**Kick-off memo: turbomolecular pump for DN 250 chambers**

Builders of coating, semiconductor and research chambers want a high-vacuum pump that arrives as one unit with its mains drive. We will build a water-cooled turbomolecular pump for them, 600 a year.

**Performance**
- At least 1,100 l/s of nitrogen.
- Below 10⁻⁷ hPa at the inlet, with a backing pump that holds 1 hPa.
- Full speed within 4 minutes on 230 V.
- No oil or grease on the chamber side.

**Connections**
- Inlet: DN 250 ISO-K. Outlet: DN 40 ISO-KF.
- Vent and dry purge gas: G 1/8 each. The purge must keep process gas away from the pump's working parts.
- Water: 8 mm hose, 100 l/h at 15–35 °C, up to 6 bar.
- Mains: 100–240 V single phase, size 3A industrial plug, at most 1.5 kW.
- Control: RS-485 on M12 sockets, remote contacts on a 26-pin D-sub.

**Installation**
- Clamped to the chamber by the inlet flange alone, with the inlet up or the axis horizontal.
- At most 430 mm high, and nothing further than 190 mm from the axis.
- At most 36 kg.
- Rooms at 5–40 °C, IP54 for the electrical parts.

**Safety and service**
- It must stop itself if cooling, or anything else that its bearings depend on, fails.
- It must run down unharmed after a mains failure.
- Wearing parts must be replaceable without taking the pumping section apart.

**Making it**
We are a precision machine shop with a clean assembly room. Special tooling must be simple at this volume, and one fitter builds each pump at a bench.

The designer's answer:

## What the gas asks of the rotor

Nitrogen at room temperature strikes an opening at 11.8 l/s per cm². The blades must therefore offer enough area and send enough of the arriving molecules onward. The backing pressure and the inlet target are a factor of 10⁷ apart, so that is the least compression.

Blades must move about as fast as the molecules. A rotor of 216 mm at 37,800 rpm gives 0.108 m × 3,958 rad/s = 428 m/s at the tips. An untapered inlet blade then pulls on its root with 2,810 × 3,958² × (0.108² − 0.044²) / 2 = 214 MPa. Aluminium 7075-T6 yields at about 500 MPa when cold; its strength hot, and the stress at the discs' bores, must be worked out before release.

## Choices that fix the layout

| Question | Taken | Alternative | Why it loses |
|---|---|---|---|
| Rotor size | 216 mm: 306 cm² of blades admit 3,600 l/s, of which 31% must be caught | 180 mm at the same tip speed | 194 cm² admit 2,280 l/s; 48% must be caught |
| Number of discs | 9, with 8 stator rows; about 10⁹ for nitrogen (estimate) | 7, with 6 stator rows | At the same average per row, about 8 × 10⁶: short of 10⁷ |
| Rotor build | Separate discs shrunk on a shaft | One solid rotor | The last rows leave slots 6 mm wide and 34 mm deep to mill blades in |
| Upper bearing | Repelling magnet rings | Ball bearing | Brings lubricant to the chamber side |
| Upper bearing | as above | Fully controlled magnetic bearing | Five axes of sensors, coils and control; the rings hold the top with none |
| Oil supply | Pump standing in the oil | Pump that sucks | 1 hPa lifts heavy vacuum oil 100 / (1,900 × 9.81) = 5 mm; the feed lies 33 mm above the oil |
| Oil supply | as above | Wick | Gives no signal when it runs dry |
| Drive | Underneath, 66 mm high | On the side | The case is 142 mm wide for its panel, so its corners would lie √((117 + 66)² + 71²) = 196 mm from the axis |

## Blades that catch, blades that compress

The inlet disc has 16 blades, 14 mm high, which flatten from about 52° at the root to 25° at the tip. Two middle discs have 28 blades each, and six outlet discs have 44 blades only 4 mm high. Tips run 1 mm from the wall, and rows stand 1.25 mm apart.

The discs have 0.12 mm of interference on the diameter. Their bores open by up to 0.09 mm at speed (estimate), which leaves 0.02 mm at the loosest match. What a disc warmer than the shaft takes from that is still to be calculated.

The stator rows are split in halves and gripped between spacer rings. The housing's shoulder stays 0.6 mm clear of the stack, and an O-ring squeezed from 3 to 2.4 mm presses it down. The ring fills its 3.5 mm wide room at 7.07 / 3.5 = 2.02 mm, so the spacers' tolerances may add up to 0.38 mm before they hold the housing off its seat.

## A shaft that floats at the top

Five fixed magnet rings, 29 mm outside, hang inside five running rings of 30 mm bore. They centre the shaft but push it along its axis, so a 12 × 28 × 8 mm hybrid ball bearing at the bottom fixes its height. The fixed stack stands 0.5 mm higher and presses the rotor down. A shim chosen at assembly sets this offset.

Under shock, a pin on the rotor meets a dry safety bearing after 0.2 mm, before the magnets (0.5 mm) or blades (1 mm) touch. With the axis horizontal, about 23 N rests on the magnets. At 160–220 N/mm (estimate) the pin moves 0.10–0.14 mm.

The ball bearing's mount floats in three rubber rings that damp vibration.

## Oil under vacuum

A solenoid pump lifts oil past a flow switch and through a jet onto a conical nut. The spinning cone carries it up into the bearing, and gravity returns it. The sump holds 12 mm × 1,994 mm² = 24 ml. If flow stops, the control board stops the motor.

Purge gas enters above the potted motor and leaves through a 0.4 mm gap round the shaft. It is there to keep process gas from the motor and oil.

## Motor, water and drive

A two-pole permanent-magnet motor needs no current in the rotor. Its brittle magnet sits in a titanium sleeve. The rotor stores about 60 kJ, so at 0.22 N m run-up takes 2 × 60,000 / (3,958 × 0.22) = 138 s.

Winding and leads are cast in epoxy, because thin gas conducts at these voltages. A steel water tube loops round the ball bearing, above the plate that carries the drive. Both low-voltage supplies hang on the inverter's link, so the coasting motor can feed the oil pump after a mains failure.

## What each family is made of

| Pieces | Material | Process and what it asks |
|---|---|---|
| Housing, lower body | aluminium 6061-T6 | turned, five-axis milled; round pocket corners, straight passages |
| Rotor discs | aluminium 7075-T6 | turned, five-axis milled; 0.4 mm lands on blade edges |
| Six upper stator halves | 6061-T6 | as the discs, then split by wire |
| Ten outlet stator halves, 6,000 a year | aluminium 5052-H32, 0.91 mm | stamped, vanes bent up 20°; spokes between vanes |
| Shaft, magnet nut, retaining ring | 7075-T6 | turned; thread reliefs |
| Spacers, hub cap, motor and bearing covers, cooling plate, vent screw | 6061-T6 | turned |
| Carrier, lock ring, rotor and conical nuts, bearing mount, water ports and nozzles, foreline stub, purge and service plugs | stainless 304 | turned |
| Touchdown pin | stainless 420 | turned, hardened, ground |
| Magnet sleeve | titanium grade 5 | turned, honed |
| Oil block, sump lid | 6061-T6 | milled, anodised; stock drill sizes |
| Drive case | aluminium A356 | gravity die-cast; 1.5° draft, 5 mm walls |
| Panel, blanking plate, cover plate | 5052-H32 | laser-cut; the cover plate then rolled |
| Cable band, panel gasket | EPDM | laser-cut |
| Cooling tube | stainless 304 | bent |
| Motor | NO20 steel, copper, epoxy | stacked, wound, potted |
| Power and control boards | FR4 | etched, placed, soldered |

Bought: bearings, ring magnets, seals, solenoid pump, flow switch, feedthrough, connectors, power semiconductors, shim, thermistor, cable glands, lamps and screws.

## From bare body to running pump

1. Fit motor and feedthrough in the lower body, pot them, and add the motor cover and foreline stub.
2. Shrink the discs on the chilled shaft, add nut, magnets and pin, and balance the whole rotor with grub screws in two planes.
3. Lower the rotor in, and fit bearing, conical nut and cover from below.
4. Build up stator halves and spacers, then lower the housing and fit its 18 M6 screws.
5. Choose the shim, clamp the magnet carrier and cap the hub.
6. Add cooling loop, plate, oil block, drive, cable band and cover plate.

## Check against the brief

| Target | Verdict |
|---|---|
| 1,100 l/s | To be tested; about 1,410 estimated at the first disc, and the inlet struts cover some 6% of its area |
| Below 10⁻⁷ hPa | To be tested |
| No lubricant on chamber side | Met: the upper bearings are dry |
| 4 minutes to full speed | To be tested; 138 s worked out |
| 1.5 kW | Met, 1,350 W |
| Connections | Met in type and size; the purge's effect, running on 100 V and cooling with 100 l/h of water at 35 °C to be tested |
| Water at 6 bar | Met in the tube, 0.6 MPa × 3.07 / 0.9 = 2 MPa against about 205 MPa at yield; welds, seals and hose joints to be tested |
| Held by the inlet flange alone, inlet up or axis horizontal | To be tested, once the clamps are sized; horizontal only with the oil block lowest, and with up to 0.14 of the pin's 0.2 mm used |
| 430 mm high, 190 mm from axis | Met, 382 and 171 mm |
| 36 kg | Met, 32 kg |
| 5–40 °C, IP54 | To be tested |
| Stops on lost oil or cooling | To be tested; flow switch and winding thermistor |
| Run-down after mains failure | To be tested; below about two thirds speed the oil pump has power only while the inverter brakes |
| Wearing parts | Met for the safety bearing, from above. Not shown for the ball bearing: it comes out from below, once drive and cooling plate are off, but the magnets would then push the discs onto the stators, 1.25 mm below. The carrier must come out first, and a tool to hold the rotor isn't in the model yet |
| Simple tooling, one fitter | Not shown; the stators' stamping tool and the case's die are to be designed, and a build tried at the bench |

Weak spots, all still open:
- Compression is only about 400 for hydrogen and 3,000 for helium (estimates). Better figures need about four more stages; buyers must be asked whether they want them.
- With the rotor at 120 °C, the ball bearing's load falls from about 310 N to 65 N, or 33 N when horizontal (estimates). Whether that keeps its balls from skidding, and how exact the shim must be, has to be settled before release.
- An outlet stator would touch a disc at about 40 hPa across it, so venting must be gentle. With the screw right out, air enters by a 3.8 mm opening, at most 0.113 cm² × 20 l/s per cm² = 2.3 l/s, and the stator's 40 cm² of gaps pass it at 2.3 × 1,000 / (40 × 20) = 3 hPa. What the discs add while they still spin is to be tested.
- Below 200 V the pump must run up at reduced power, and so more slowly.
- Safety against a bursting rotor is missed so far: the housing and its clamps are not yet worked out for it. Before release, the wall round the discs and the number of clamps must be sized for the flying pieces and for the twist as 60 kJ stops, within the 4 kg in hand, and proved by bursting a rotor at full speed. The model doesn't have this yet: its wall is not sized for a burst, and it shows the flange without clamps.

design.py (build123d, millimetres) builds the pieces and their assembly, and ends with product, the parts list, where each made piece names the folder of its shop programs. Part 1 of 3:

FILE: design.py
"""Hybrid-bearing turbomolecular pump, DN 250, with oil pump and mains drive."""
from collections import namedtuple
from math import cos, dist, radians, tan

from build123d import *


# Heights of the cooling plate, the lower body, the housing and the inlet face
PLATE_Z, BODY_Z, HOUSING_Z, INLET_Z = 66, 82, 229, 382
PLATE_H, BODY_H, HOUSING_H = BODY_Z - PLATE_Z, HOUSING_Z - BODY_Z, INLET_Z - HOUSING_Z
BODY_R, HOUSING_R, BORE_R = 117, 133.5, 114.5
EDGE_BREAK = 0.3  # on edges that a hand meets
# Angles round the axis, from +x
COVER_A, PURGE_A, FORELINE_A, OIL_A, SERVICE_A = -81, -50, -5, 40, -137

Thread = namedtuple("Thread", "d pitch seal cord", defaults=(0, 1.5))  # seal, cord: its O-ring
M3, M4, M5, M6, M8, M12 = Thread(3, 0.5), Thread(4, 0.7), Thread(5, 0.8), Thread(6, 1), Thread(8, 1.25), Thread(12, 1.5)
M8F, M10F, M16, M20F, M30F, M36F = Thread(8, 1, 8), Thread(10, 1, 10), Thread(16, 1.5, 16), Thread(20, 1), Thread(30, 1), Thread(36, 1)
M40F, G8, G4 = Thread(40, 1.5, 40, 2), Thread(9.73, 0.907), Thread(13.16, 1.337)  # G 1/8, G 1/4: ISO 228, with the flat faces of ISO 1179

# Blade stages: heights of rotor and stator row, root radius, blades, degrees that one spans, radius of the disc's seat
Stage = namedtuple("Stage", "rotor stator root count span seat")
INLET, MIDDLE, OUTLET = Stage(14, 9.5, 44, 16, 16, 23), Stage(8, 6.5, 56, 28, 9.5, 19), Stage(4, 3.5, 74, 44, 7.5, 15)
SHRINK_FIT = 0.12  # on the diameter, matched within 0.01; the discs go on at 120 C, over a shaft chilled in liquid nitrogen
TIP_R, TIP_GAP, ROW_GAP, HUB_R, HUB_RISE = 108, 1, 1.25, 35, 3
BLADE_FLATS, BLADE_LAND = (1.7, 1.1), 0.4  # a blade's edge: its flat in the disc's face at root and tip, and the land across it
RIM_R, SPIGOT_H, STEP_H, STATOR_BORE_R = 112, 7, 1.8, HUB_R + 1.5
SHEET_T, SHEET_BORE_R, SPOKE_W, VANE_RISE, VANE_PITCH, VANES = 0.91, 64, 2.5, 20, 7.25, 24
VANE_ROOT, VANE_TIP, VANE_SLOT = (75, 5.8), (106.5, 7.7), 1  # radius and chord; the slot that frees a vane
VANE_ANGLES = [90 + VANE_PITCH * (k - VANES / 2) for k in range(VANES)]
SPLIT, PILOT_D, PILOTS = 0.3, 3, [(-66, 20), (66, 20)]
STACK, STACK_RING = [OUTLET] * 5 + [MIDDLE] * 2 + [INLET], (222, 3)


def pitch(stage):
    return stage.rotor + stage.stator + 2 * ROW_GAP


STACK_H = SPIGOT_H + sum(map(pitch, STACK))

# Housing: ISO-K 250 flange, ribs (crest, valley above it) and spider
FLANGE_R, FLANGE_T, RECESS_R, RECESS_H, NECK_R, MOUTH_R = 145, 12, 130.5, 4.5, 137, 127
WIRE_GROOVE = (4, 3)  # from the flange's back, wide: for a collar flange's retaining wire
RIBS = [((132.6, 34.5), (130, 39.5)), ((133.2, 49), (129.8, 58.5)), ((132.5, 66), (129.5, 74)), ((131.5, 80.5), (129.3, 87))]
SPIDER_Z, SPIDER_TOP, SPIDER_R, STRUT_W, VENT_Z = 124, 143, 42.5, 10, 49
CAP_R, CAP_H, BOLT_R, BOLT_Z, HOUSING_SEAL = 39, 6, 126, 126, (229, 3)
CLAW_GROOVE, SEAL_R, SEAL_H, SHOULDER_Z = (137.5, 142.5, 2), 118.4, 2.3, STACK_H + 0.6
HUB_BORE, HUB_LEDGE, HUB_THREAD_Z, SHIM = 30, 131, 135, (34, 30, 0.5)

# Lower body, from its underside
CONE_Z, CHANNEL_Z, CHANNEL_R, DECK_Z = (99, 121.5), 108, 66, 130
BAND_Z, BAND_H, BAND_T, BAND_GAP = 76, 14, 1.5, 8
POCKET_R, POCKET_W, POCKET_H = 62, 48, 88
FEEDTHROUGH_D, FEEDTHROUGH_LEAD_IN = 16, (0.6, 2)  # wide, long: 17 degrees for the O-ring, ISO 3601-2
COVER_T, COVER_W, COVER_H, COVER_SCREW_A, COVER_SCREW_Z = 1.52, 74, 95.5, 16, (17.5, 60.5)
FORELINE_R, FORELINE_Z, FORELINE_DROP, STUB_L, STUB_BORE = 143, 114.5, 20, 20, 34
# Bearings and motor
BEARING, BEARING_Z, MOUNT_R, CEILING_Z, DAMPER_GAP, SEAT_Z, SEAT_R, COVER_FLANGE = (12, 28, 8), 36, 20, 50, 0.3, 8, 20.75, 7.5
CORE_R, CORE_BORE_R, CORE_H, CORE_Z, ROOM_Z, SLOTS, END_TURN_H = 40, 16, 30, 78, 54, 12, 10
MOTOR_MAGNET, SLEEVE_R, SLEEVE_FIT, LINER_T, LINER_CUFF, POTTING_TOP = (27, 18, 36), 14.3, 0.03, 0.2, 2, 120.5
SLEEVE_H, SLEEVE_SEAT, MAGNET_ROOM = 51, 27.02, 0.1  # the sleeve alone carries the magnet, whose bore leaves the warm shaft room to grow
# Like poles face each other within a stack, and lie side by side across the gap; the fixed stack stands higher, and presses the rotor down
RUNNING_MAGNET, FIXED_MAGNET, MAGNETS, MAGNET_OFFSET = (38, 30, 4), (29, 21, 4), 5, 0.5
CUP_FIT, RING_FIT = 0.1, 0.06  # of magnets and retaining ring in the shaft's cup, matched within 0.01: still tight at 120 C and full speed
SAFETY_BEARING, NUT_H, CONE_NUT_H, ROTOR_NUT_H, LOCK_RING_H, KEY_HOLES = (8, 16, 5), 7.7, 16, 6.5, 6, [(0, -12), (0, 12)]
SHAFT_Z = BODY_Z + BEARING_Z  # the shaft is measured from the ball bearing's underside
MAGNET_Z = CORE_Z - BEARING_Z + (CORE_H - MOTOR_MAGNET[2]) / 2
COLLAR_Z = HOUSING_Z + STACK_H + HUB_RISE - ROW_GAP - SHAFT_Z
UPPER_STEP = COLLAR_Z - pitch(INLET) + 0.3
LOWER_STEP, PACK_Z = UPPER_STEP - STACK.count(MIDDLE) * pitch(MIDDLE), COLLAR_Z - sum(map(pitch, [OUTLET, *STACK]))
CUP_FLOOR, CUP_LEDGE, SHAFT_TOP, COLLAR_R, CARRIER_NECK, CARRIER_H, WELL_Z, RPM = 195, 207, 233, 31, 35, 47.8, 8, 37800
CARRIER_Z = SHAFT_Z + CUP_LEDGE + MAGNET_OFFSET - NUT_H
CARRIER_FLANGE = HOUSING_Z + HUB_LEDGE + SHIM[2] - CARRIER_Z
PIN_SEAT, PIN_JOURNAL = (8.04, -12, 0), (7.6, 2, 11)  # diameter, from, to
# Cooling loop
TUBE_D, TUBE_WALL, TUBE_Z, LOOP_R, BEND_R, LEG_X, KNEE_Y, TUBE_END = 7.94, 0.9, 9.6, 46, 20, 16, 30, 104
PORT_Y, PORT_L, PORT_THREAD_Z, WATER_HEX, NOZZLE_HEX_H = 98, 28, 13, 19.05, 6
# Plugs (key: hexagon, slot or socket) and spanner flats
Plug = namedtuple("Plug", "thread length head_d head_h edge key")
VENT_SCREW, PURGE_PLUG, SERVICE_PLUG = Plug(G8, 8, 22.2, 13, 2, 19.05), Plug(G8, 8, 16.6, 8, 1.5, 14.29), Plug(M10F, 7, 15, 4.5, 0.6, 1.6)
FILLER_SCREW, DRAIN_SCREW = Plug(M16, 12, 21, 3, 0.6, 8), Plug(M10F, 8, 14, 3, 0.6, 5)  # DIN 908
VENT_FLATS, NUT_FLATS, ROTOR_NUT_FLATS = (8.6, -8, 6.5), (26, -2, 4.5), (46, 0, 4)  # across, from, high
CONE_HEX, CONE_HEX_H, PIN_HEX, STUB_HEX = 11, 5, 4, 30
G8_SEAL, G4_SEAL = (14.7, 10, 1.25), (18.7, 13.4, 1.25)  # bonded seals

# Oil block: x outward from its pad, z as in the lower body
OIL_R, OIL_BACK, OIL_FRONT, OIL_W, OIL_Z, PAD_Z = 110, 8, 56, 84, (-17, 95), (2, 72)
FILLER_X, FILLER_Z, SENSOR_Z = 30, 3, 81
SUMP_X, SUMP, SUMP_TOP, LID_T, LID_W, LID_SEAL, LID_GROOVE = 32, (35, 58, 6.5), 14, 5, 48, (40, 64, 9.5), (2.8, 1.5)
FEED_Z, RETURN_Y, RETURN_Z, SPILL_Z, DELIVERY_X = 28, -13, 19, 46, 24  # oil returns from under and from over the bearing
PUMP_X, PUMP_Y, PUMP_LEDGE, SENSOR_LEDGE, CARTRIDGE_D, STEM_D, STEM_L = 41, 5.5, 42, 21, 14, 6, 7.5
PLUG_ROOM, PLUG_ROOM_Z, PLUG_ROOM_X, LEAD_Z = (50, 34, 6), 72, 13, 60

# Drive
CASE_WALL, FLOOR_R, CASE_DRAFT, CASE_RIM_Z, CASE_BOLT_R, FRONT_Y, FRONT_W = 5, 2, 1.5, 61, 110, -100, 142
MAINS_X, MAINS_Y, MAINS_Z = 92.5, -22, 23.5
PANEL, PANEL_T, PANEL_Z, WINDOW = (137, 57), 1.9, 31.5, (120, 50)
PANEL_SCREWS = [(x, y) for x in (-64.5, 64.5) for y in (-23.5, 23.5)]
SOCKETS, LAMPS = [(-49.5, 13.5), (-49.5, -9), (-22, 13.5), (6.5, 13.5)], [(-39.5, 21), (-33.5, 21), (-39.5, 0)]
DSUB, DSUB_PITCH, BLANK, BLANK_W, BLANK_PITCH = (-10, -10), 33.3, (39, 5.5), 32, 20
CONTROL_BOARD, CONTROL_GAP, BOARD_T, POWER_Z = (117, 48), 6, 1.6, 18
POWER_BOARD = [(-58, -70), (63, -70), (63, 2), (86, 2), (86, 28), (72, 55), (38, 78), (-38, 78), (-82, 30), (-82, -30)]
POWER_SCREWS = [(57, -64), (-52, -57), (36, 70), (-32, 54), (-75, -16), (73, 7)]  # the first earths the filter
MODULE_AT, MODULE_Z, MODULE_H, MODULE_PITCH, MODULE_PAD, EARTH_AT = (-30, 10), 10, 5.4, 38.5, (48, 22), (74, -6)
BOOST_AT, BOOST_PAD, BOOST_PITCH, BOOST_HOLE, BOOST_LEGS = (46, 40.5), (27, 34), 17, -9, 16  # boost transistor and diode
CASE_SEAL, CASE_GROOVE, PANEL_GASKET_T, INLET_GASKET_T, SQUEEZED = (227, 1.5), (113.7, 115.7, 1.15), 0.5, 1, 0.8  # IP54
LUG_T, LOCK_WASHER = 0.8, (8, 4.3, 0.5)  # under the earth screw

UP, DOWN = (Align.CENTER, Align.CENTER, Align.MIN), (Align.CENTER, Align.CENTER, Align.MAX)
FLIP = Rot(180, 0, 0)


def radial(angle, r, z, side=0):
    """A place whose z points away from the pump's axis and whose y points up."""
    return Rot(0, 0, angle) * Plane((r, side, z), x_dir=(0, 1, 0), z_dir=(1, 0, 0)).location


def around(r, z, angles):
    return [Rot(0, 0, a) * Pos(r, 0, z) for a in angles]


# Seats of screws, plugs and ports, each in the piece that carries it
BOLT_ANGLES = [a for a in range(-171, 180, 18) if abs(a - FORELINE_A) > 18]
CASE_ANGLES = (-94, -45, 24, 76, 128, 180)
HOUSING_BOLTS = [p * FLIP for p in around(BOLT_R, 0, BOLT_ANGLES)]
CASE_BOLTS = [p * FLIP for p in around(CASE_BOLT_R, 0, CASE_ANGLES)]
PLATE_BOLTS = [p * FLIP for p in around(94, 0, range(0, 360, 60))]
BEARING_BOLTS = [p * FLIP for p in around(28, 0, range(45, 360, 90))]
DECK_BOLTS, CAP_BOLTS = around(48, 0, range(0, 360, 90)), around(31, 0, range(30, 360, 60))
COVER_BOLTS = [radial(side * COVER_SCREW_A, BODY_R, z) for side in (-1, 1) for z in COVER_SCREW_Z]
OIL_BOLTS = [radial(0, 0, z, y) for y in (-32, 32) for z in (26, 64)]
LID_BOLTS = [Pos(x, y) * FLIP for x in (-14, 14) for y in (-37.5, 37.5)]
VENT, PURGE, EARTH = radial(OIL_A, 130, VENT_Z), radial(PURGE_A, 116, 67.5), radial(PURGE_A, 116, 25)
FORELINE = radial(FORELINE_A, FORELINE_R, FORELINE_Z) * Rot(FORELINE_DROP, 0, 0) * Pos(0, 0, -STUB_L)
FEEDTHROUGH, FEEDTHROUGH_BOLTS = radial(COVER_A, POCKET_R, 63), [Pos(0, -14), Pos(0, 14)]
OIL_PAD = Rot(0, 0, OIL_A) * Pos(OIL_R, 0, 0)
OIL_WAYS = [radial(0, 0, FEED_Z), radial(0, 0, RETURN_Z, RETURN_Y), radial(0, 0, SPILL_Z, RETURN_Y)]
FILLERS = [Pos(FILLER_X, 0, 0) * radial(a, OIL_W / 2 - 2, FILLER_Z) for a in (-90, 90)]
DRAINS, SENSOR = [radial(0, OIL_FRONT, -8, y) for y in (-18, 18)], radial(0, OIL_FRONT - 3, SENSOR_Z)
PUMP, LID_DRAIN = Pos(PUMP_X, PUMP_Y), Pos(-4, 12, -LID_T) * FLIP
STEMS = [PUMP * Pos(0, 0, PUMP_LEDGE) * FLIP, radial(0, SENSOR_LEDGE, SENSOR_Z)]  # where the leads of pump and flow switch leave the oil
LIFTING_EYES = [radial(a, HOUSING_R - 0.5, 134) for a in (18, 198)]  # for two DIN 580 M8 eye bolts, taken out after mounting
PURGE_RISER, THERMISTOR = around(46, DECK_Z, [PURGE_A]), Rot(0, 0, COVER_A - 150) * Pos(28, 0, CORE_Z - END_TURN_H)
GLANDS = [Rot(0, 0, COVER_A) * Pos(POCKET_R + 15, y, PLATE_H) for y in (-11, 11)]
BOOST_PARTS = [Pos(*BOOST_AT, MODULE_Z) * p for p in GridLocations(0, BOOST_PITCH, 1, 2)]
MODULE_BOLTS = [Pos(*MODULE_AT, MODULE_Z) * p for p in GridLocations(MODULE_PITCH, 0, 2, 1)] + [p * Pos(BOOST_HOLE, 0) for p in BOOST_PARTS]
WATER = [radial(90, PORT_Y, TUBE_Z, x) for x in (-LEG_X, LEG_X)]
FRONT, MAINS = radial(-90, -FRONT_Y, PANEL_Z), radial(-90, -MAINS_Y, MAINS_Z, MAINS_X)
MAINS_BOLTS, SERVICE = [Pos(0, -15), Pos(0, 15)], radial(SERVICE_A, 115, 58)
BLANK_BOLTS = [Pos(BLANK) * p for p in GridLocations(BLANK_PITCH, BLANK_PITCH, 2, 2)]
DSUB_BOLTS = [Pos(DSUB) * p for p in GridLocations(DSUB_PITCH, 0, 2, 1)]

Drilling = namedtuple("Drilling", "places d depth thread tapped flat lead_in", defaults=(None, 0, False, None))


def on(base, places):
    return [base * place for place in places]


def tapped(places, thread, depth, beyond=3):
    return Drilling(places, round(thread.d - thread.pitch, 1), depth + beyond, thread, depth)


def seat(places, d, depth, above=0):
    """A flat-bottomed counterbore or spot face, begun `above` its place."""
    return Drilling([p * Pos(0, 0, above) for p in places], d, depth + above, flat=True)


def seal_bore(places, d, depth, lead_in=(0.45, 0.45)):
    """A bore that an O-ring slides into."""
    return Drilling(places, d, depth, flat=True, lead_in=lead_in)


def counterbored(places, d, thickness, head_d, head_h):
    return [seat(places, head_d, head_h), Drilling(places, d, thickness + 0.3)]


def port(places, thread, depth, beyond=3):
    """A tapped port with a recess for the O-ring under its plug's head."""
    return [seat(places, thread.seal + 2 * thread.cord, 0.76 * thread.cord), tapped(places, thread, depth, beyond)]


HOUSING_HOLES = [
    tapped(HOUSING_BOLTS, M6, 17), tapped(on(Pos(0, 0, SPIDER_TOP), CAP_BOLTS), M3, 8, 12),  # drilled through: no trapped air
    seat([VENT], 22, 0, 5), tapped([VENT], G8, 10)]  # the drill's point opens into the groove round the stack
BODY_HOLES = [
    seat(on(Pos(0, 0, BOLT_Z), HOUSING_BOLTS), 12, 0, 24), Drilling(on(Pos(0, 0, BOLT_Z), HOUSING_BOLTS), 6.6, 23),
    seat([FORELINE], 50, 0, 12), *port([FORELINE], M40F, 12.3, 2.3), seat([FORELINE], STUB_BORE, 32),
    seat([PURGE, EARTH], 19, 0, 2), tapped([PURGE], G8, 10), tapped([EARTH], M4, 8), seat(LIFTING_EYES, 21, 0, 2), tapped(LIFTING_EYES, M8, 15),
    Drilling([PURGE], 6, 71), seat(PURGE_RISER, 15, 8), Drilling(PURGE_RISER, 5, 62),  # purge gas enters over the potting
    seal_bore([FEEDTHROUGH], FEEDTHROUGH_D, 27, FEEDTHROUGH_LEAD_IN), tapped(on(FEEDTHROUGH, FEEDTHROUGH_BOLTS), M4, 10),
    tapped(on(Rot(0, 0, COVER_A), COVER_BOLTS), M3, 8), tapped(on(OIL_PAD, OIL_BOLTS), M5, 12),
    tapped(PLATE_BOLTS, M6, 13),
    tapped(on(Pos(0, 0, SEAT_Z), BEARING_BOLTS), M4, 8), tapped(on(Pos(0, 0, DECK_Z), DECK_BOLTS), M4, 10)]
BODY_PASSAGES = [Drilling(on(OIL_PAD, OIL_WAYS[:1]), 3, 92), Drilling(on(OIL_PAD, OIL_WAYS[1:]), 5, 99)]
OIL_HOLES = [
    *counterbored([p * Pos(0, 0, OIL_FRONT) for p in OIL_BOLTS], 5.5, OIL_FRONT, 10, 6), tapped(on(Pos(SUMP_X, 0, OIL_Z[0]), LID_BOLTS), M3, 8, 2),
    seat(FILLERS, 28, 0, 2), *port(FILLERS, M16, 14), *port(DRAINS, M10F, 10, 2),
    seat([SENSOR], 22, 0, 3), *port([SENSOR], M16, 9, 2.5), seat([SENSOR], CARTRIDGE_D, OIL_FRONT - 3 - SENSOR_LEDGE),
    seal_bore([PUMP * Pos(0, 0, SUMP_TOP) * FLIP], CARTRIDGE_D, PUMP_LEDGE - SUMP_TOP),
    seal_bore(STEMS, STEM_D, LEAD_Z + 3 - PUMP_LEDGE), Drilling([radial(0, PLUG_ROOM_X, LEAD_Z, PUMP_Y) * FLIP], 5, PUMP_X - PLUG_ROOM_X),
    seat([p * FLIP for p in OIL_WAYS], 11.5, 1.14), Drilling([p * FLIP for p in OIL_WAYS], 4.5, DELIVERY_X + 1),
    Drilling([Pos(DELIVERY_X, RETURN_Y, SUMP_TOP) * FLIP], 6, SPILL_Z - SUMP_TOP + 3),
    tapped([Pos(DELIVERY_X, 0, SUMP_TOP) * FLIP], M6, 8, 2)]
OIL_RISERS = [Drilling([Pos(x, 0, z) * FLIP], 2.5, SENSOR_Z - z) for x, z in ((PUMP_X, PUMP_LEDGE), (DELIVERY_X, SUMP_TOP))]
LID_HOLES = port([LID_DRAIN], M10F, LID_T + 2, 1)
CASE_HOLES = [
    Drilling(around(CASE_BOLT_R, PLATE_Z, CASE_ANGLES), 4.5, 5.3), tapped([FRONT * Pos(p) for p in PANEL_SCREWS], M3, 12),
    seat([MAINS], 22, 9), tapped(on(MAINS, MAINS_BOLTS), M3, 7, 2),
    seat([SERVICE], 17, 0, 3), *port([SERVICE], M10F, 11),
    tapped([Pos(*p, POWER_Z) for p in POWER_SCREWS], M3, 8), tapped([Pos(*EARTH_AT, POWER_Z)], M4, 9, 2.5),
    tapped(MODULE_BOLTS, M3, 6, 1.5)]
PLATE_HOLES = [*counterbored(PLATE_BOLTS, 6.6, PLATE_H, 11, 7), tapped(CASE_BOLTS, M4, 9)]
GLAND_HOLES = [tapped(GLANDS, M12, PLATE_H + 3, 1)]
MOTOR_COVER_HOLES = counterbored(on(Pos(0, 0, COVER_FLANGE), DECK_BOLTS), 4.5, COVER_FLANGE, 8, 4)
BEARING_COVER_HOLES = counterbored(on(Pos(0, 0, -COVER_FLANGE), BEARING_BOLTS), 4.5, COVER_FLANGE, 8, 4)
JET_HOLES = [Drilling([radial(OIL_A, SEAT_R - 2, FEED_Z - SEAT_Z)], 1.5, 8), Drilling([radial(0, SEAT_R - 3, RETURN_Z - SEAT_Z)], 4.5, 8)]
SPILL_HOLES = [Drilling([radial(a, MOUNT_R - 3, SPILL_Z - BEARING_Z) for a in range(30, 360, 60)], 2.5, 6)]
SPACER_HOLES = [Drilling([radial(90, BORE_R, pitch(OUTLET) / 2)], 2.5, 8)]
LOCK_RING_HOLES = [Drilling([Pos(*p, LOCK_RING_H) for p in KEY_HOLES], 4, LOCK_RING_H + 1)]
PIN_HOLE, SHAFT_VENT = Drilling([Pos(0, 0, CUP_FLOOR)], 8, 15), Drilling([Pos(0, 0, CUP_FLOOR)], 6.5, 25)
STEP_VENTS = [Drilling([radial(a, stage.seat, z + 2) for a in (90, 270)], 2, 18) for stage, z in ((MIDDLE, LOWER_STEP), (INLET, UPPER_STEP))]
# Two planes of holes for the grub screws that balance the finished rotor
COLLAR_HOLES, ROTOR_NUT_HOLES = ([tapped(around(r, z, range(15, 360, 30)), M3, depth, 1)] for r, z, depth in ((27, SHAFT_TOP, 4.5), (19.5, ROTOR_NUT_H, 7.5)))


def drill(table):
    """Cuts a table of holes into the part that is being built."""
    for hole in table:
        r = hole.d / 2
        mouth = [(hole.thread.d / 2, 0), (hole.thread.d / 2, -hole.tapped), (r, -hole.tapped)] if hole.thread else [(r, 0)]
        mouth = [(r + hole.lead_in[0], 0), (r, -hole.lead_in[1])] if hole.lead_in else mouth
        point = 0 if hole.flat or r > 13 else 0.6 * r
        cutter = Solid.revolve(half_section((0, 0), *mouth, (r, -hole.depth), (0, -hole.depth - point)), 360, Axis.Z)
        add([place * cutter for place in hole.places], mode=Mode.SUBTRACT)


def break_corners(section, corners):
    chamfer([v for v in section.vertices() if any(dist((v.X, v.Y), corner) < 0.01 for corner in corners)], EDGE_BREAK)


def half_section(*corners, broken=()):
    """The half section of a round piece, from (radius, z) corners."""
    with BuildSketch(Plane.XZ, mode=Mode.PRIVATE) as section:
        Polygon(*corners, align=None)
        if broken:
            break_corners(section, broken)
    return section.sketch.face()


def groove(r, root, start, width):
    return [(r, start), (root, start), (root, start + width), (r, start + width)]


def face_groove(inner, outer, depth, z):
    return [(inner, z), (inner, z + depth), (outer, z + depth), (outer, z)]


def stud(thread, length):
    """A male thread under a shoulder at z = 0, from its chamfered tip to its relief."""
    r, root, relief = thread.d / 2, round(thread.d / 2 - 0.75 * thread.pitch, 1), 2 if thread.pitch <= 1 else 2.5
    return [(root, -length), (r, r - root - length), (r, -relief), (root, -relief), (root, 0)]


def hexagon(across_flats, z=0):
    with BuildSketch(Plane.XY.offset(z), mode=Mode.PRIVATE) as sketch:
        RegularPolygon(across_flats / 2, 6, major_radius=False)
    return sketch.sketch


def spanner_flats(across, z, height):
    with Locations((0, across / 2 + 5, z), (0, -across / 2 - 5, z)):
        Box(across, 10, height, align=UP, mode=Mode.SUBTRACT)


def make_ring(outer, bore, height):
    with BuildPart() as ring:
        Cylinder(outer / 2, height, align=UP)
        Hole(bore / 2)
    return ring.part


# ---------------------------------------------------------------- housing and upper bearing

def housing_section():
    back, core = HOUSING_H - FLANGE_T, M36F.d / 2 - 0.54 * M36F.pitch
    claw, wire = face_groove(*CLAW_GROOVE, back), groove(FLANGE_R, FLANGE_R - 1.2, back + WIRE_GROOVE[0], WIRE_GROOVE[1])
    with BuildSketch(Plane.XZ, mode=Mode.PRIVATE) as section:
        with BuildLine():
            edge = Polyline((HUB_BORE / 2, SPIDER_Z), (TIP_R + TIP_GAP, SPIDER_Z), (TIP_R + TIP_GAP, SHOULDER_Z), (BORE_R, SHOULDER_Z),
                            *groove(BORE_R, BORE_R + 1, VENT_Z + 5, -8), (BORE_R, SEAL_H + 0.5), (BORE_R + 0.3, SEAL_H),
                            (SEAL_R, SEAL_H), (SEAL_R, 0), (HOUSING_R - 0.4, 0), (HOUSING_R, 0.4), (HOUSING_R, 29))
            for crest, valley in RIBS:
                edge = ThreePointArc(edge @ 1, crest, valley)
            RadiusArc(edge @ 1, (NECK_R, back), 900)
            Polyline((NECK_R, back), *claw, (FLANGE_R - 0.5, back), (FLANGE_R, back + 0.5), *wire,
                     (FLANGE_R, HOUSING_H - 0.5), (FLANGE_R - 0.5, HOUSING_H), (RECESS_R, HOUSING_H),
                     (RECESS_R, HOUSING_H - RECESS_H), (MOUTH_R - 2, HOUSING_H - RECESS_H),
                     (SPIDER_R - 1, SPIDER_TOP), (M36F.d / 2, SPIDER_TOP), (M36F.d / 2, HUB_THREAD_Z), (core, HUB_THREAD_Z),
                     (core, HUB_LEDGE), (HUB_BORE / 2, HUB_LEDGE), (HUB_BORE / 2, SPIDER_Z))
        make_face()
        fillet([v for v in section.vertices() if any(abs(v.Y - z) < 0.01 for _, (_, z) in RIBS)], 2)
        break_corners(section, [claw[0], claw[-1], wire[0], wire[-1], (RECESS_R, HOUSING_H)])
    return section.sketch.face()


def spider_windows():
    """The inlet funnel, less the hub and its three struts."""
    throat = TIP_R + TIP_GAP
    with BuildPart(mode=Mode.PRIVATE) as windows:
        revolve(half_section((SPIDER_R, SPIDER_Z), (throat, SPIDER_Z), (MOUTH_R, HOUSING_H - RECESS_H), (SPIDER_R, HOUSING_H - RECESS_H)))
        with PolarLocations(FLANGE_R / 2, 3):
            Box(FLANGE_R, STRUT_W, HOUSING_H, align=UP, mode=Mode.SUBTRACT)
        fillet(windows.edges().filter_by(lambda e: e.bounding_box().size.Z > 10), 6)
    return windows.part


def make_housing():
    with BuildPart() as housing:
        revolve(housing_section())
        add(spider_windows(), mode=Mode.SUBTRACT)
        chamfer(housing.edges().filter_by(GeomType.HYPERBOLA), EDGE_BREAK)  # along the struts, and on round each window
        drill(HOUSING_HOLES)
    return housing.part


def make_hub_cap():
    with BuildPart() as cap:
        Cylinder(CAP_R, CAP_H, align=UP)
        chamfer(cap.edges().sort_by(Axis.Z)[-1], 1)
        with Locations(on(Pos(0, 0, CAP_H), CAP_BOLTS)):
            CounterSinkHole(1.7, 3.36, counter_sink_angle=90)
    return cap.part


def make_magnet_carrier():  # centred by the hub's bore; the shim under its flange is chosen to give the magnets' offset
    stem, shoulder, pilot, flange = FIXED_MAGNET[1] / 2 - 0.02, NUT_H + MAGNETS * FIXED_MAGNET[2], HUB_BORE / 2 - 0.01, SHIM[0] / 2
    seat_d, seat_h = SAFETY_BEARING[1] - 0.01, SAFETY_BEARING[2]
    with BuildPart() as carrier:
        revolve(half_section((6.5, seat_h), (seat_d / 2, seat_h), (seat_d / 2, 0), *[(x, z + 8) for x, z in stud(M20F, 8)],
                             (stem, 8), (stem, shoulder), (14, shoulder), (14, CARRIER_NECK - 1), (pilot, CARRIER_NECK),
                             (pilot, CARRIER_FLANGE), (flange, CARRIER_FLANGE), (flange, CARRIER_H), (6.5, CARRIER_H)))
    return carrier.part


def make_lock_ring():  # clamps the carrier on its shim
    with BuildPart() as ring:
        Cylinder(M36F.d / 2, LOCK_RING_H, align=UP)
        chamfer(ring.edges().filter_by(GeomType.CIRCLE), 0.8)
        Hole(6.5)
        drill(LOCK_RING_HOLES)
    return ring.part


def make_magnet_nut():  # clamps the fixed magnets, and its lip keeps the safety bearing in
    r = M20F.d / 2
    with BuildPart() as nut:
        revolve(half_section((7, -1.7), (14, -1.7), (14, NUT_H), (r, NUT_H), (r, 1.8), (r + 0.2, 1.8), (r + 0.2, -0.2), (7, -0.2)))
        spanner_flats(*NUT_FLATS)
    return nut.part


# ---------------------------------------------------------------- rotor and stator stack

def make_shaft():
    journal, neck, magnet_top = BEARING[0] / 2 + 0.001, MOTOR_MAGNET[1] / 2 - MAGNET_ROOM, MAGNET_Z + MOTOR_MAGNET[2]
    land, land_top = SLEEVE_SEAT / 2, MAGNET_Z + SLEEVE_H + 0.5
    cup, well = (RUNNING_MAGNET[0] - CUP_FIT) / 2, RUNNING_MAGNET[1] / 2  # the inlet disc's fit closes the cup by a further 0.08
    low, middle, high = (stage.seat + SHRINK_FIT / 2 for stage in (OUTLET, MIDDLE, INLET))
    nut_thread = [(max(r, SLEEVE_R), z + PACK_Z + 0.3) for r, z in stud(M30F, ROTOR_NUT_H + 1)]
    with BuildPart() as shaft:
        revolve(half_section((0, -12.5), *[(r, z + 0.5) for r, z in stud(M8F, 13)], (journal - 0.3, 0.5), (journal, 1),
                             (journal, BEARING[2]), (8, BEARING[2]), (8, MAGNET_Z - 2), (neck, MAGNET_Z), (neck, magnet_top),
                             (land - 0.3, magnet_top), (land, magnet_top + 1), (land, land_top), (SLEEVE_R, land_top),
                             *nut_thread, (low - 0.3, PACK_Z + 0.3), (low, PACK_Z + 1), (low, LOWER_STEP),
                             (middle - 0.5, LOWER_STEP), (middle, LOWER_STEP + 3.5), (middle, UPPER_STEP),
                             (high - 0.5, UPPER_STEP), (high, UPPER_STEP + 3.5), (high, COLLAR_Z), (COLLAR_R, COLLAR_Z), (COLLAR_R, SHAFT_TOP),
                             (cup + 0.3, SHAFT_TOP), (cup, SHAFT_TOP - 1), (cup, CUP_LEDGE), (well, CUP_LEDGE), (well, CUP_FLOOR), (0, CUP_FLOOR)))
        drill([PIN_HOLE, SHAFT_VENT, *STEP_VENTS, *COLLAR_HOLES])
    return shaft.part


def make_rotor_nut():  # clamps the discs against the shaft's collar
    with BuildPart() as nut:
        Cylinder(24.5, ROTOR_NUT_H, align=UP)
        Hole(M30F.d / 2)
        spanner_flats(*ROTOR_NUT_FLATS)
        drill(ROTOR_NUT_HOLES)
    return nut.part


def pin_section():
    (seat_d, foot, _), (d, root, tip) = PIN_SEAT, PIN_JOURNAL
    return half_section((2.4, foot), (3.6, foot), (seat_d / 2, foot + 1), (seat_d / 2, 0), (5.5, 0), (5.5, root - 0.5), (d / 2 + 0.5, root - 0.5),
                        (d / 2, root), (d / 2, tip - 1), (3.4, tip), (PIN_HEX / 2, tip), (PIN_HEX / 2, 0.15), (2.4, 0))


def make_touchdown_pin():  # 0.2 clear of the safety bearing all round; a hexagon key in it holds the rotor while its nuts are turned
    with BuildPart() as pin:
        revolve(pin_section())
        extrude(hexagon(PIN_HEX + 0.05), PIN_JOURNAL[2], mode=Mode.SUBTRACT)
    return pin.part


def blade(stage, height, tip, hand):  # the cutter leaves its radius as a fillet at the root
    """A twisted blade, steep at the root and flat at the tip; hand 1 leads with its upper edge when it turns clockwise from above."""
    with BuildPart(mode=Mode.PRIVATE) as one:
        for r, flat in zip((stage.root - 2, tip + 1), BLADE_FLATS):
            reach = r * tan(radians(stage.span / 2))
            lower_edge = [(hand * y, z) for y, z in ((reach - flat, 0), (reach, 0), (reach, BLADE_LAND))][::hand]
            with BuildSketch(Plane.YZ.offset(r)):
                Polygon(*lower_edge, *[(-y, height - z) for y, z in lower_edge], align=None)
        loft(ruled=True)
        Cylinder(tip, 3 * height, rotation=(0, 0, 180), mode=Mode.INTERSECT)
    return one.part


def disc_section(stage, rim):
    top = pitch(stage) - HUB_RISE
    under = top - stage.rotor
    return half_section((stage.seat, 0), (HUB_R, 0), (HUB_R, under - 1), (HUB_R + 1, under), (rim, under), (rim, top),
                        (HUB_R + 1, top), (HUB_R, top + 1), (HUB_R, pitch(stage)), (stage.seat, pitch(stage)))


def make_rotor_disc(stage):
    with BuildPart() as disc:
        revolve(disc_section(stage, stage.root))
        one = Pos(0, 0, pitch(stage) - HUB_RISE - stage.rotor) * blade(stage, stage.rotor, TIP_R, 1)
        with PolarLocations(0, stage.count):
            add(one)
    return disc.part


def stator_section(stage, rim):
    """A thin web narrows the way back between the blade ring and the rotor's hub."""
    return half_section((STATOR_BORE_R, 0), (rim, 0), (rim, stage.stator), (stage.root - 4, stage.stator), (stage.root - 6, 2), (STATOR_BORE_R, 2))


def make_stator_half(stage):  # the spacers grip its solid outer rim
    rim = TIP_R + TIP_GAP
    with BuildPart() as half:
        revolve(stator_section(stage, stage.root), revolution_arc=180)
        one = blade(stage, stage.stator, rim + 1, -1)
        with PolarLocations(0, stage.count // 2, 180 / stage.count, 180):
            add(one)
        revolve(half_section(*groove(RIM_R - 0.1, rim, 0, stage.stator)), revolution_arc=180)
        split(bisect_by=Plane.ZX.offset(SPLIT / 2))
    return half.part


def vane_window():
    """The opening between two spokes, of which the first lies along x."""
    inner, outer = VANE_ROOT[0] - VANE_SLOT, VANE_TIP[0] + VANE_SLOT
    far = [(x, x * tan(radians(VANE_PITCH)) - SPOKE_W / 2 / cos(radians(VANE_PITCH))) for x in (inner, outer)]
    return [(inner, SPOKE_W / 2), *far, (outer, SPOKE_W / 2)]


def make_outlet_stator_half():  # each vane is cut free on three sides and bent up from its spoke
    with BuildPart() as vane:
        with BuildSketch(Pos(0, SPOKE_W / 2) * Rot(VANE_RISE, 0, 0)):
            Polygon((VANE_ROOT[0], 0), (VANE_TIP[0], 0), VANE_TIP, VANE_ROOT, align=None)
        extrude(amount=SHEET_T)
    with BuildPart() as half:
        with BuildSketch():
            Circle(RIM_R - 0.15)
            Circle(SHEET_BORE_R, mode=Mode.SUBTRACT)
            split(bisect_by=Plane.ZX.offset(SPLIT / 2))
            with Locations(PILOTS):
                Circle(PILOT_D / 2, mode=Mode.SUBTRACT)
            with Locations(around(0, 0, VANE_ANGLES)):
                Polygon(*vane_window()[::-1], align=None, mode=Mode.SUBTRACT)
        extrude(amount=SHEET_T)
        with Locations(around(0, 0, VANE_ANGLES)):
            add(vane.part)
    return half.part


def make_spacer(stage):
    """Its skirt centres the stator halves at z = 0 and registers on the ring below."""
    grip, top, outer = SHEET_T if stage is OUTLET else stage.stator, pitch(stage), BORE_R - 0.08
    step = STACK_RING[0] / 2 if stage is INLET else RIM_R - 0.06  # the top one carries the ring that presses the stack
    bore = [(TIP_R + TIP_GAP, top), (TIP_R + TIP_GAP, grip)]
    with BuildPart() as spacer:
        revolve(half_section((RIM_R, 0.2 - STEP_H), (outer, 0.2 - STEP_H), (outer, top - STEP_H), (step, top - STEP_H),
                             (step, top), *bore, (RIM_R, grip), broken=bore))
        if stage is OUTLET:  # lets the venting air in
            drill(SPACER_HOLES)
    return spacer.part


def make_magnet_sleeve():
    bore, top = (MOTOR_MAGNET[0] - SLEEVE_FIT) / 2, SLEEVE_H
    with BuildPart() as sleeve:
        revolve(half_section((bore, 0), (SLEEVE_R, 0), (SLEEVE_R, top), (bore + 0.5, top), (bore, top - 1)))
    return sleeve.part


def make_retaining_ring():
    return make_ring(RUNNING_MAGNET[0] - CUP_FIT + RING_FIT, RUNNING_MAGNET[1], SHAFT_TOP - CUP_LEDGE - MAGNETS * RUNNING_MAGNET[2])


def make_conical_nut():  # oil climbs the cone into the bearing; a socket fits its hexagon from below
    with BuildPart() as nut:
        extrude(hexagon(CONE_HEX), CONE_HEX_H)
        with Locations((0, 0, CONE_HEX_H)):
            Cone(CONE_HEX / 2 / cos(radians(30)), 8.25, CONE_NUT_H - CONE_HEX_H, align=UP)
        Hole(M8F.d / 2)
    return nut.part


# ---------------------------------------------------------------- lower body, motor and ball bearing

def cooling_path():
    with BuildLine(mode=Mode.PRIVATE) as path:
        FilletPolyline((LEG_X, TUBE_END), (LEG_X, KNEE_Y + LOOP_R - LEG_X), (LOOP_R, KNEE_Y), (LOOP_R, 0), radius=BEND_R)
        mirror(about=Plane.YZ)
        CenterArc((0, 0), LOOP_R, 180, 180)
    return path.wire()


def cooling_groove():
    with BuildSketch(mode=Mode.PRIVATE) as bed:
        SlotArc(cooling_path(), TUBE_D + 0.16)
    return bed.sketch.face()


def body_section():
    spigot, top = BORE_R - 0.06, BODY_H + SPIGOT_H
    return half_section(
        (36, 0), (BODY_R - 0.5, 0), (BODY_R, 0.5), (BODY_R, BAND_Z), (BODY_R - BAND_T, BAND_Z),
        *groove(BODY_R - BAND_T, BODY_R - 8, BAND_Z + 2, BAND_H - 4), (BODY_R - BAND_T, BAND_Z + BAND_H), (BODY_R, BAND_Z + BAND_H),
        (BODY_R, CONE_Z[0]), (HOUSING_R, CONE_Z[1]), (HOUSING_R, BODY_H - 0.4), (HOUSING_R - 0.4, BODY_H),
        (spigot, BODY_H), (spigot, top - STEP_H), (RIM_R - 0.06, top - STEP_H), (RIM_R - 0.06, top), (TIP_R + TIP_GAP, top),
        (TIP_R + TIP_GAP, DECK_Z), (CORE_R + 0.05, DECK_Z), (CORE_R + 0.05, CORE_Z), (CORE_R - 2, CORE_Z), (CORE_R - 2, ROOM_Z),
        (9, ROOM_Z), (9, CEILING_Z), (MOUNT_R, CEILING_Z), (MOUNT_R, BEARING_Z + 1.5), (SEAT_R, BEARING_Z - 0.5),
        (SEAT_R, SEAT_Z + 1.5), (SEAT_R + 0.6, SEAT_Z), (36, SEAT_Z), broken=[(BODY_R, BAND_Z), (BODY_R, BAND_Z + BAND_H)])


def body_pockets():
    """Outlines and depths of the pockets in the underside: feedthrough, oil pump's flat, water ports and tube."""
    with BuildSketch(mode=Mode.PRIVATE) as wires:
        with Locations(Rot(0, 0, COVER_A) * Pos(POCKET_R + 35, 0)):
            RectangleRounded(70, POCKET_W, 9)
    with BuildSketch(mode=Mode.PRIVATE) as ports:
        with Locations((-LEG_X, PORT_Y + 12), (LEG_X, PORT_Y + 12)):
            RectangleRounded(22.5, 32, 3.5)
    with BuildSketch(mode=Mode.PRIVATE) as flat:
        with Locations(OIL_PAD * Pos(15, 0)):
            RectangleRounded(30, 110, 10)
    return [(wires.face(), POCKET_H), (flat.face(), PAD_Z[1] + 1), *[(face, 2 * TUBE_Z) for face in ports.faces()],
            (cooling_groove(), TUBE_Z + TUBE_D / 2)]


def make_lower_body():  # the shallow spot faces are deburred by hand
    with BuildPart() as body:
        revolve(body_section())
        add(Pos(0, 0, CHANNEL_Z) * make_ring(2 * TIP_R, 2 * CHANNEL_R, DECK_Z - CHANNEL_Z), mode=Mode.SUBTRACT)
        for outline, depth in body_pockets():
            extrude(outline, depth, dir=(0, 0, 1), mode=Mode.SUBTRACT)
        drill(BODY_HOLES + BODY_PASSAGES)
        cone = body.faces().filter_by(GeomType.CONE).sort_by(SortBy.AREA)[-1]
        fillet([edge for rim in cone.inner_wires() for edge in rim.edges()], EDGE_BREAK)  # the bolt pockets' edges, where hands lift it
    return body.part


def motor_slots(liner=0):
    with BuildSketch(mode=Mode.PRIVATE) as slots:
        with PolarLocations(0, SLOTS):
            Polygon((18 + liner, liner - 2.4), (31 - liner, liner - 5.8), (31 - liner, 5.8 - liner), (18 + liner, 2.4 - liner), align=None)
    return slots.sketch


def make_motor_core():
    with BuildPart() as core:
        with BuildSketch():
            Circle(CORE_R)
            Circle(CORE_BORE_R, mode=Mode.SUBTRACT)
            add(motor_slots(), mode=Mode.SUBTRACT)
            with PolarLocations(CORE_BORE_R + 1, SLOTS):
                Rectangle(4, 2.2, mode=Mode.SUBTRACT)
        extrude(amount=CORE_H)
    return core.part


def make_motor_winding():  # two poles, three phases in star
    with BuildPart() as winding:
        extrude(Pos(0, 0, -LINER_CUFF) * motor_slots(LINER_T), CORE_H + 2 * LINER_CUFF)
        end_turns = make_ring(68, 35, END_TURN_H - LINER_CUFF)
        with Locations((0, 0, -END_TURN_H), (0, 0, CORE_H + LINER_CUFF)):
            add(end_turns)
    return winding.part


def make_motor_potting():  # poured under vacuum round a mandrel; it buries winding, leads and the feedthrough's inner joints
    with BuildPart() as resin:
        for outer, low, high in ((CORE_R - 2, ROOM_Z, CORE_Z), (CORE_R + 0.05, CORE_Z + CORE_H, POTTING_TOP)):
            revolve(half_section(*groove(outer, CORE_BORE_R, low, high - low)))
        with Locations((0, 0, CORE_Z)), PolarLocations(CORE_BORE_R + 1.1, SLOTS):
            Box(2, 2.2, CORE_H, align=UP)
        with Locations(FEEDTHROUGH * Pos(0, 0, -10)):
            Cylinder(8, 17, align=DOWN)
        add([Pos(0, 0, CORE_Z) * make_motor_winding(), THERMISTOR * make_thermistor()], mode=Mode.SUBTRACT)
    return resin.part


def make_motor_cover():  # purge gas leaves through its narrow gap round the shaft
    gap_r = SLEEVE_R + 0.4
    with BuildPart() as cover:
        revolve(half_section((gap_r, -4), (CORE_R - 0.5, -4), (CORE_R, -3.5), (CORE_R, 0), (55, 0), (55, COVER_FLANGE), (gap_r, COVER_FLANGE)))
        drill(MOTOR_COVER_HOLES)
    return cover.part


def make_bearing_mount():  # floats in three damping rings, the radial one lightly squeezed; oil leaves by its holes over the bearing
    r, bore, top = MOUNT_R - 0.2, BEARING[1] / 2 + 0.003, CEILING_Z - BEARING_Z - DAMPER_GAP
    with BuildPart() as mount:
        revolve(half_section((bore, 0), (r, 0), *groove(r, MOUNT_R - 1.76, 2.75, 2.5), (r, 7.5), (MOUNT_R - 3, 7.5), (MOUNT_R - 3, top),
                             (bore, top), (bore, top - 1.3), (11.75, top - 1.3), (11.75, BEARING[2]), (bore, BEARING[2])))
        drill(SPILL_HOLES)
    return mount.part


def make_bearing_cover():  # holds the bearing up, and carries the oil jet and the drain
    r, top = SEAT_R - 0.03, BEARING_Z - SEAT_Z - DAMPER_GAP
    with BuildPart() as cover:
        revolve(half_section((0, -COVER_FLANGE), (34.5, -COVER_FLANGE), (34.5, 0), (r, 0), *groove(r, SEAT_R - 1.55, 2.7, 2.65),
                             *groove(r, SEAT_R - 3, RETURN_Z - SEAT_Z - 2.5, 5), *groove(r, SEAT_R - 2, FEED_Z - SEAT_Z - 2, 4),
                             (r, top - 1), (r - 0.5, top), (14, top), (14, top - 1.3), (11.5, top - 1.3), (11.5, WELL_Z), (0, WELL_Z)))
        drill(BEARING_COVER_HOLES + JET_HOLES)
    return cover.part


def stub_section():
    back, bore = STUB_L - 3 - 5.5 * tan(radians(15)), STUB_HEX / 2 + 0.5
    collar, rim, throat = (24.5, 0), [(27.5, STUB_L - 3), (27.5, STUB_L), (20.6, STUB_L)], (19, STUB_L - 2.5)
    return half_section((bore, -10), *stud(M40F, 10), collar, (24.5, 8), (22, 9), (22, back), *rim,
                        (20.6, STUB_L - 2.5), throat, (19, 6), (bore, 2), broken=[collar, *rim, throat])


def make_foreline_stub():  # DN 40 ISO-KF; a hexagon key in its bore tightens it
    with BuildPart() as stub:
        revolve(stub_section())
        extrude(hexagon(STUB_HEX + 0.1), STUB_L, both=True, mode=Mode.SUBTRACT)
    return stub.part


def plug_section(size):
    r, top = size.head_d / 2, size.head_h
    return half_section((0, -size.length), *stud(size.thread, size.length), (r, 0), (r, top - size.edge), (r - size.edge, top), (0, top))


def make_vent_screw():
    with BuildPart() as screw:
        revolve(plug_section(VENT_SCREW))
        extrude(hexagon(VENT_SCREW.key), 20, both=True, mode=Mode.INTERSECT)
        spanner_flats(*VENT_FLATS)  # air passes along them
    return screw.part


def make_purge_plug():
    with BuildPart() as plug:
        revolve(plug_section(PURGE_PLUG))
        extrude(hexagon(PURGE_PLUG.key), 20, both=True, mode=Mode.INTERSECT)
    return plug.part


def make_service_plug():
    with BuildPart() as plug:
        revolve(plug_section(SERVICE_PLUG))
        with Locations((0, 0, SERVICE_PLUG.head_h)):
            Box(SERVICE_PLUG.head_d, SERVICE_PLUG.key, SERVICE_PLUG.key, align=DOWN, mode=Mode.SUBTRACT)
    return plug.part


def make_cooling_tube():
    with BuildPart() as tube:
        with BuildSketch(Plane((LEG_X, TUBE_END, 0), z_dir=(0, 1, 0))):
            Circle(TUBE_D / 2)
            Circle(TUBE_D / 2 - TUBE_WALL, mode=Mode.SUBTRACT)
        sweep(path=cooling_path())
    return tube.part


def water_port_section():
    r, socket = G4.d / 2, TUBE_END - PORT_Y
    return half_section((4, 0), (9, 0), (11.1, 1.2), (11.1, PORT_L - 1), (9.4, PORT_L), (r, PORT_L),
                        (r, PORT_THREAD_Z), (5.9, PORT_THREAD_Z), (5.9, PORT_THREAD_Z - 4), (3, PORT_THREAD_Z - 4), (3, socket), (4, socket))


def make_water_port():  # G 1/4
    with BuildPart() as water:
        revolve(water_port_section())
        extrude(hexagon(WATER_HEX), PORT_L, mode=Mode.INTERSECT)
    return water.part


def water_nozzle_section():
    barbs = [corner for z in (12, 17, 22) for corner in ((4, z), (4.6, z), (4.6, z + 0.5), (4, z + 3))]
    return half_section((2.75, -10), *stud(G4, 10), (11.1, 0), (11.1, NOZZLE_HEX_H - 1), (9.4, NOZZLE_HEX_H), (4, NOZZLE_HEX_H), *barbs, (2.75, 25))


def make_water_nozzle():  # for 8 mm hose
    with BuildPart() as nozzle:
        revolve(water_nozzle_section())
        extrude(hexagon(WATER_HEX), 30, both=True, mode=Mode.INTERSECT)
    return nozzle.part


COVER_EDGE = [(COVER_W / 2, 0.5), (COVER_W / 2, BAND_Z - 6), (COVER_W / 2 + 5, BAND_Z), (COVER_W / 2 + 9, BAND_Z),
              (COVER_W / 2 + 9, BAND_Z + BAND_H), (COVER_W / 2 + 5, BAND_Z + BAND_H), (COVER_W / 2, COVER_H)]
COVER_OUTLINE = COVER_EDGE + [(-y, z) for y, z in reversed(COVER_EDGE)]


def make_cover_plate():
    with BuildPart() as former:
        with BuildSketch(Plane.YZ):
            Polygon(*COVER_OUTLINE, align=None)
        extrude(amount=BODY_R + 1)
        Cylinder(BODY_R, 3 * COVER_H, rotation=(0, 0, 180), mode=Mode.INTERSECT)
    with BuildPart() as plate:
        thicken(former.faces().filter_by(GeomType.CYLINDER)[0], COVER_T)
        drill([seat(COVER_BOLTS, 3.4, 1, 3)])
    return plate.part


def make_cable_band():  # its ends leave a gap for the oil pump's leads
    with BuildPart() as band:
        revolve(half_section(*groove(BODY_R, BODY_R - BAND_T, 0.1, BAND_H - 0.2)), revolution_arc=360 - BAND_GAP)
    return band.part


def make_cooling_plate():
    with BuildPart() as plate:
        Cylinder(BODY_R, PLATE_H, align=UP)
        chamfer(plate.edges().filter_by(GeomType.CIRCLE), 0.5)
        revolve(half_section(*face_groove(*CASE_GROOVE, 0)), mode=Mode.SUBTRACT)
        drill(PLATE_HOLES + GLAND_HOLES)
    return plate.part


# ---------------------------------------------------------------- oil pump

OIL_SIDE = [(OIL_BACK, OIL_Z[0]), (OIL_FRONT, OIL_Z[0]), (OIL_FRONT, OIL_Z[1] - 3), (OIL_FRONT - 5, OIL_Z[1]), (OIL_BACK, OIL_Z[1]),
            (OIL_BACK, PAD_Z[1]), (0, PAD_Z[1]), (0, PAD_Z[0]), (OIL_BACK, PAD_Z[0])]
OIL_CORNER = 3

def make_oil_block():
    with BuildPart() as block:
        with BuildSketch(Plane.XZ):
            Polygon(*OIL_SIDE, align=None)
        extrude(amount=OIL_W / 2, both=True)
        with Locations((OIL_FRONT, -OIL_W / 2), (OIL_FRONT, OIL_W / 2)):
            Box(OIL_CORNER * 2 ** 0.5, OIL_CORNER * 2 ** 0.5, 200, rotation=(0, 0, 45), mode=Mode.SUBTRACT)
        with BuildSketch(Pos(SUMP_X, 0, SUMP_TOP)):
            RectangleRounded(*SUMP)
        extrude(amount=OIL_Z[0] - SUMP_TOP, mode=Mode.SUBTRACT)
        with BuildSketch(radial(0, 0, PLUG_ROOM_Z)):
            RectangleRounded(*PLUG_ROOM)
        extrude(amount=PLUG_ROOM_X, mode=Mode.SUBTRACT)
        drill(OIL_HOLES + OIL_RISERS)
    return block.part


def make_sump_lid():
    with BuildPart() as lid:
        with BuildSketch():
            RectangleRounded(LID_W, OIL_W, 3)
        extrude(amount=-LID_T)
        with BuildSketch():
            for grow, mode in ((LID_GROOVE[0], Mode.ADD), (-LID_GROOVE[0], Mode.SUBTRACT)):
                RectangleRounded(LID_SEAL[0] + grow, LID_SEAL[1] + grow, LID_SEAL[2] + grow / 2, mode=mode)
        extrude(amount=-LID_GROOVE[1], mode=Mode.SUBTRACT)
        with Locations(on(Pos(0, 0, -LID_T), LID_BOLTS)):
            CounterSinkHole(1.7, 3.36, counter_sink_angle=90)
        drill(LID_HOLES)
    return lid.part


def make_lid_seal():
    with BuildSketch() as track:
        RectangleRounded(*LID_SEAL)
    with BuildPart() as seal:
        with BuildSketch(Plane.XZ):
            with Locations((LID_SEAL[0] / 2, 0)):
                Circle(1)
        sweep(path=track.wire())
    return seal.part


def stem(ledge, sign):
    """The sealed end of a cartridge, through which its leads leave."""
    r = STEM_D / 2 - 0.05
    return [(x, ledge + sign * z) for x, z in ((r, 0), *groove(r, r - 0.72, STEM_L / 2 - 0.7, 1.4), (r, STEM_L), (0, STEM_L))]


def make_solenoid_pump():  # stands on the sump's lid; the cylinder in its foot lies under the oil and fills without suction
    r, foot, shoulder = CARTRIDGE_D / 2 - 0.05, OIL_Z[0], PUMP_LEDGE - 3
    with BuildPart() as pump:
        revolve(half_section((0, foot), (4, foot), (4, 0), (r, 3), *groove(r, 5.85, shoulder - 4, 2), (r, shoulder),
                             (4, shoulder), (4, PUMP_LEDGE - 0.2), *stem(PUMP_LEDGE - 0.2, 1)))
        drill([seat([radial(0, 4, foot + 2)], 2.5, 4), seat([radial(-90, 4, shoulder + 1.4)], 1.5, 8),  # inlet, outlet
               seat([Pos(0, 0, shoulder + 2.3)], 3, shoulder + 1.7 - foot)])
    return pump.part


def make_flow_switch():  # all oil for the bearing passes along its probe; only the head shows
    ledge = SENSOR_LEDGE + 3 - OIL_FRONT
    with BuildPart() as switch:
        revolve(half_section(*stem(ledge + 0.5, -1)[::-1], (6, ledge + 0.5), (6, -8), *stud(M16, 8), (10.5, 0), (10.5, 3), (0, 3)))
        extrude(hexagon(6, 3), -3, mode=Mode.SUBTRACT)
    return switch.part


# ---------------------------------------------------------------- drive

def drafted(x0, x1, y0, y1, corner, z, draft):
    """A block from z to above the case, with the given outline at the rim's underside."""
    grow = (z - CASE_RIM_Z) * tan(radians(draft))
    with BuildPart(mode=Mode.PRIVATE) as block:
        with BuildSketch(Pos((x0 + x1) / 2, (y0 + y1) / 2, z)):
            RectangleRounded(x1 - x0 + 2 * grow, y1 - y0 + 2 * grow, corner + grow)
        extrude(amount=PLATE_Z + 4 - z, taper=-draft)
        if z > 0:
            fillet(block.edges().group_by(Axis.Z)[0], FLOOR_R)
    return block.part
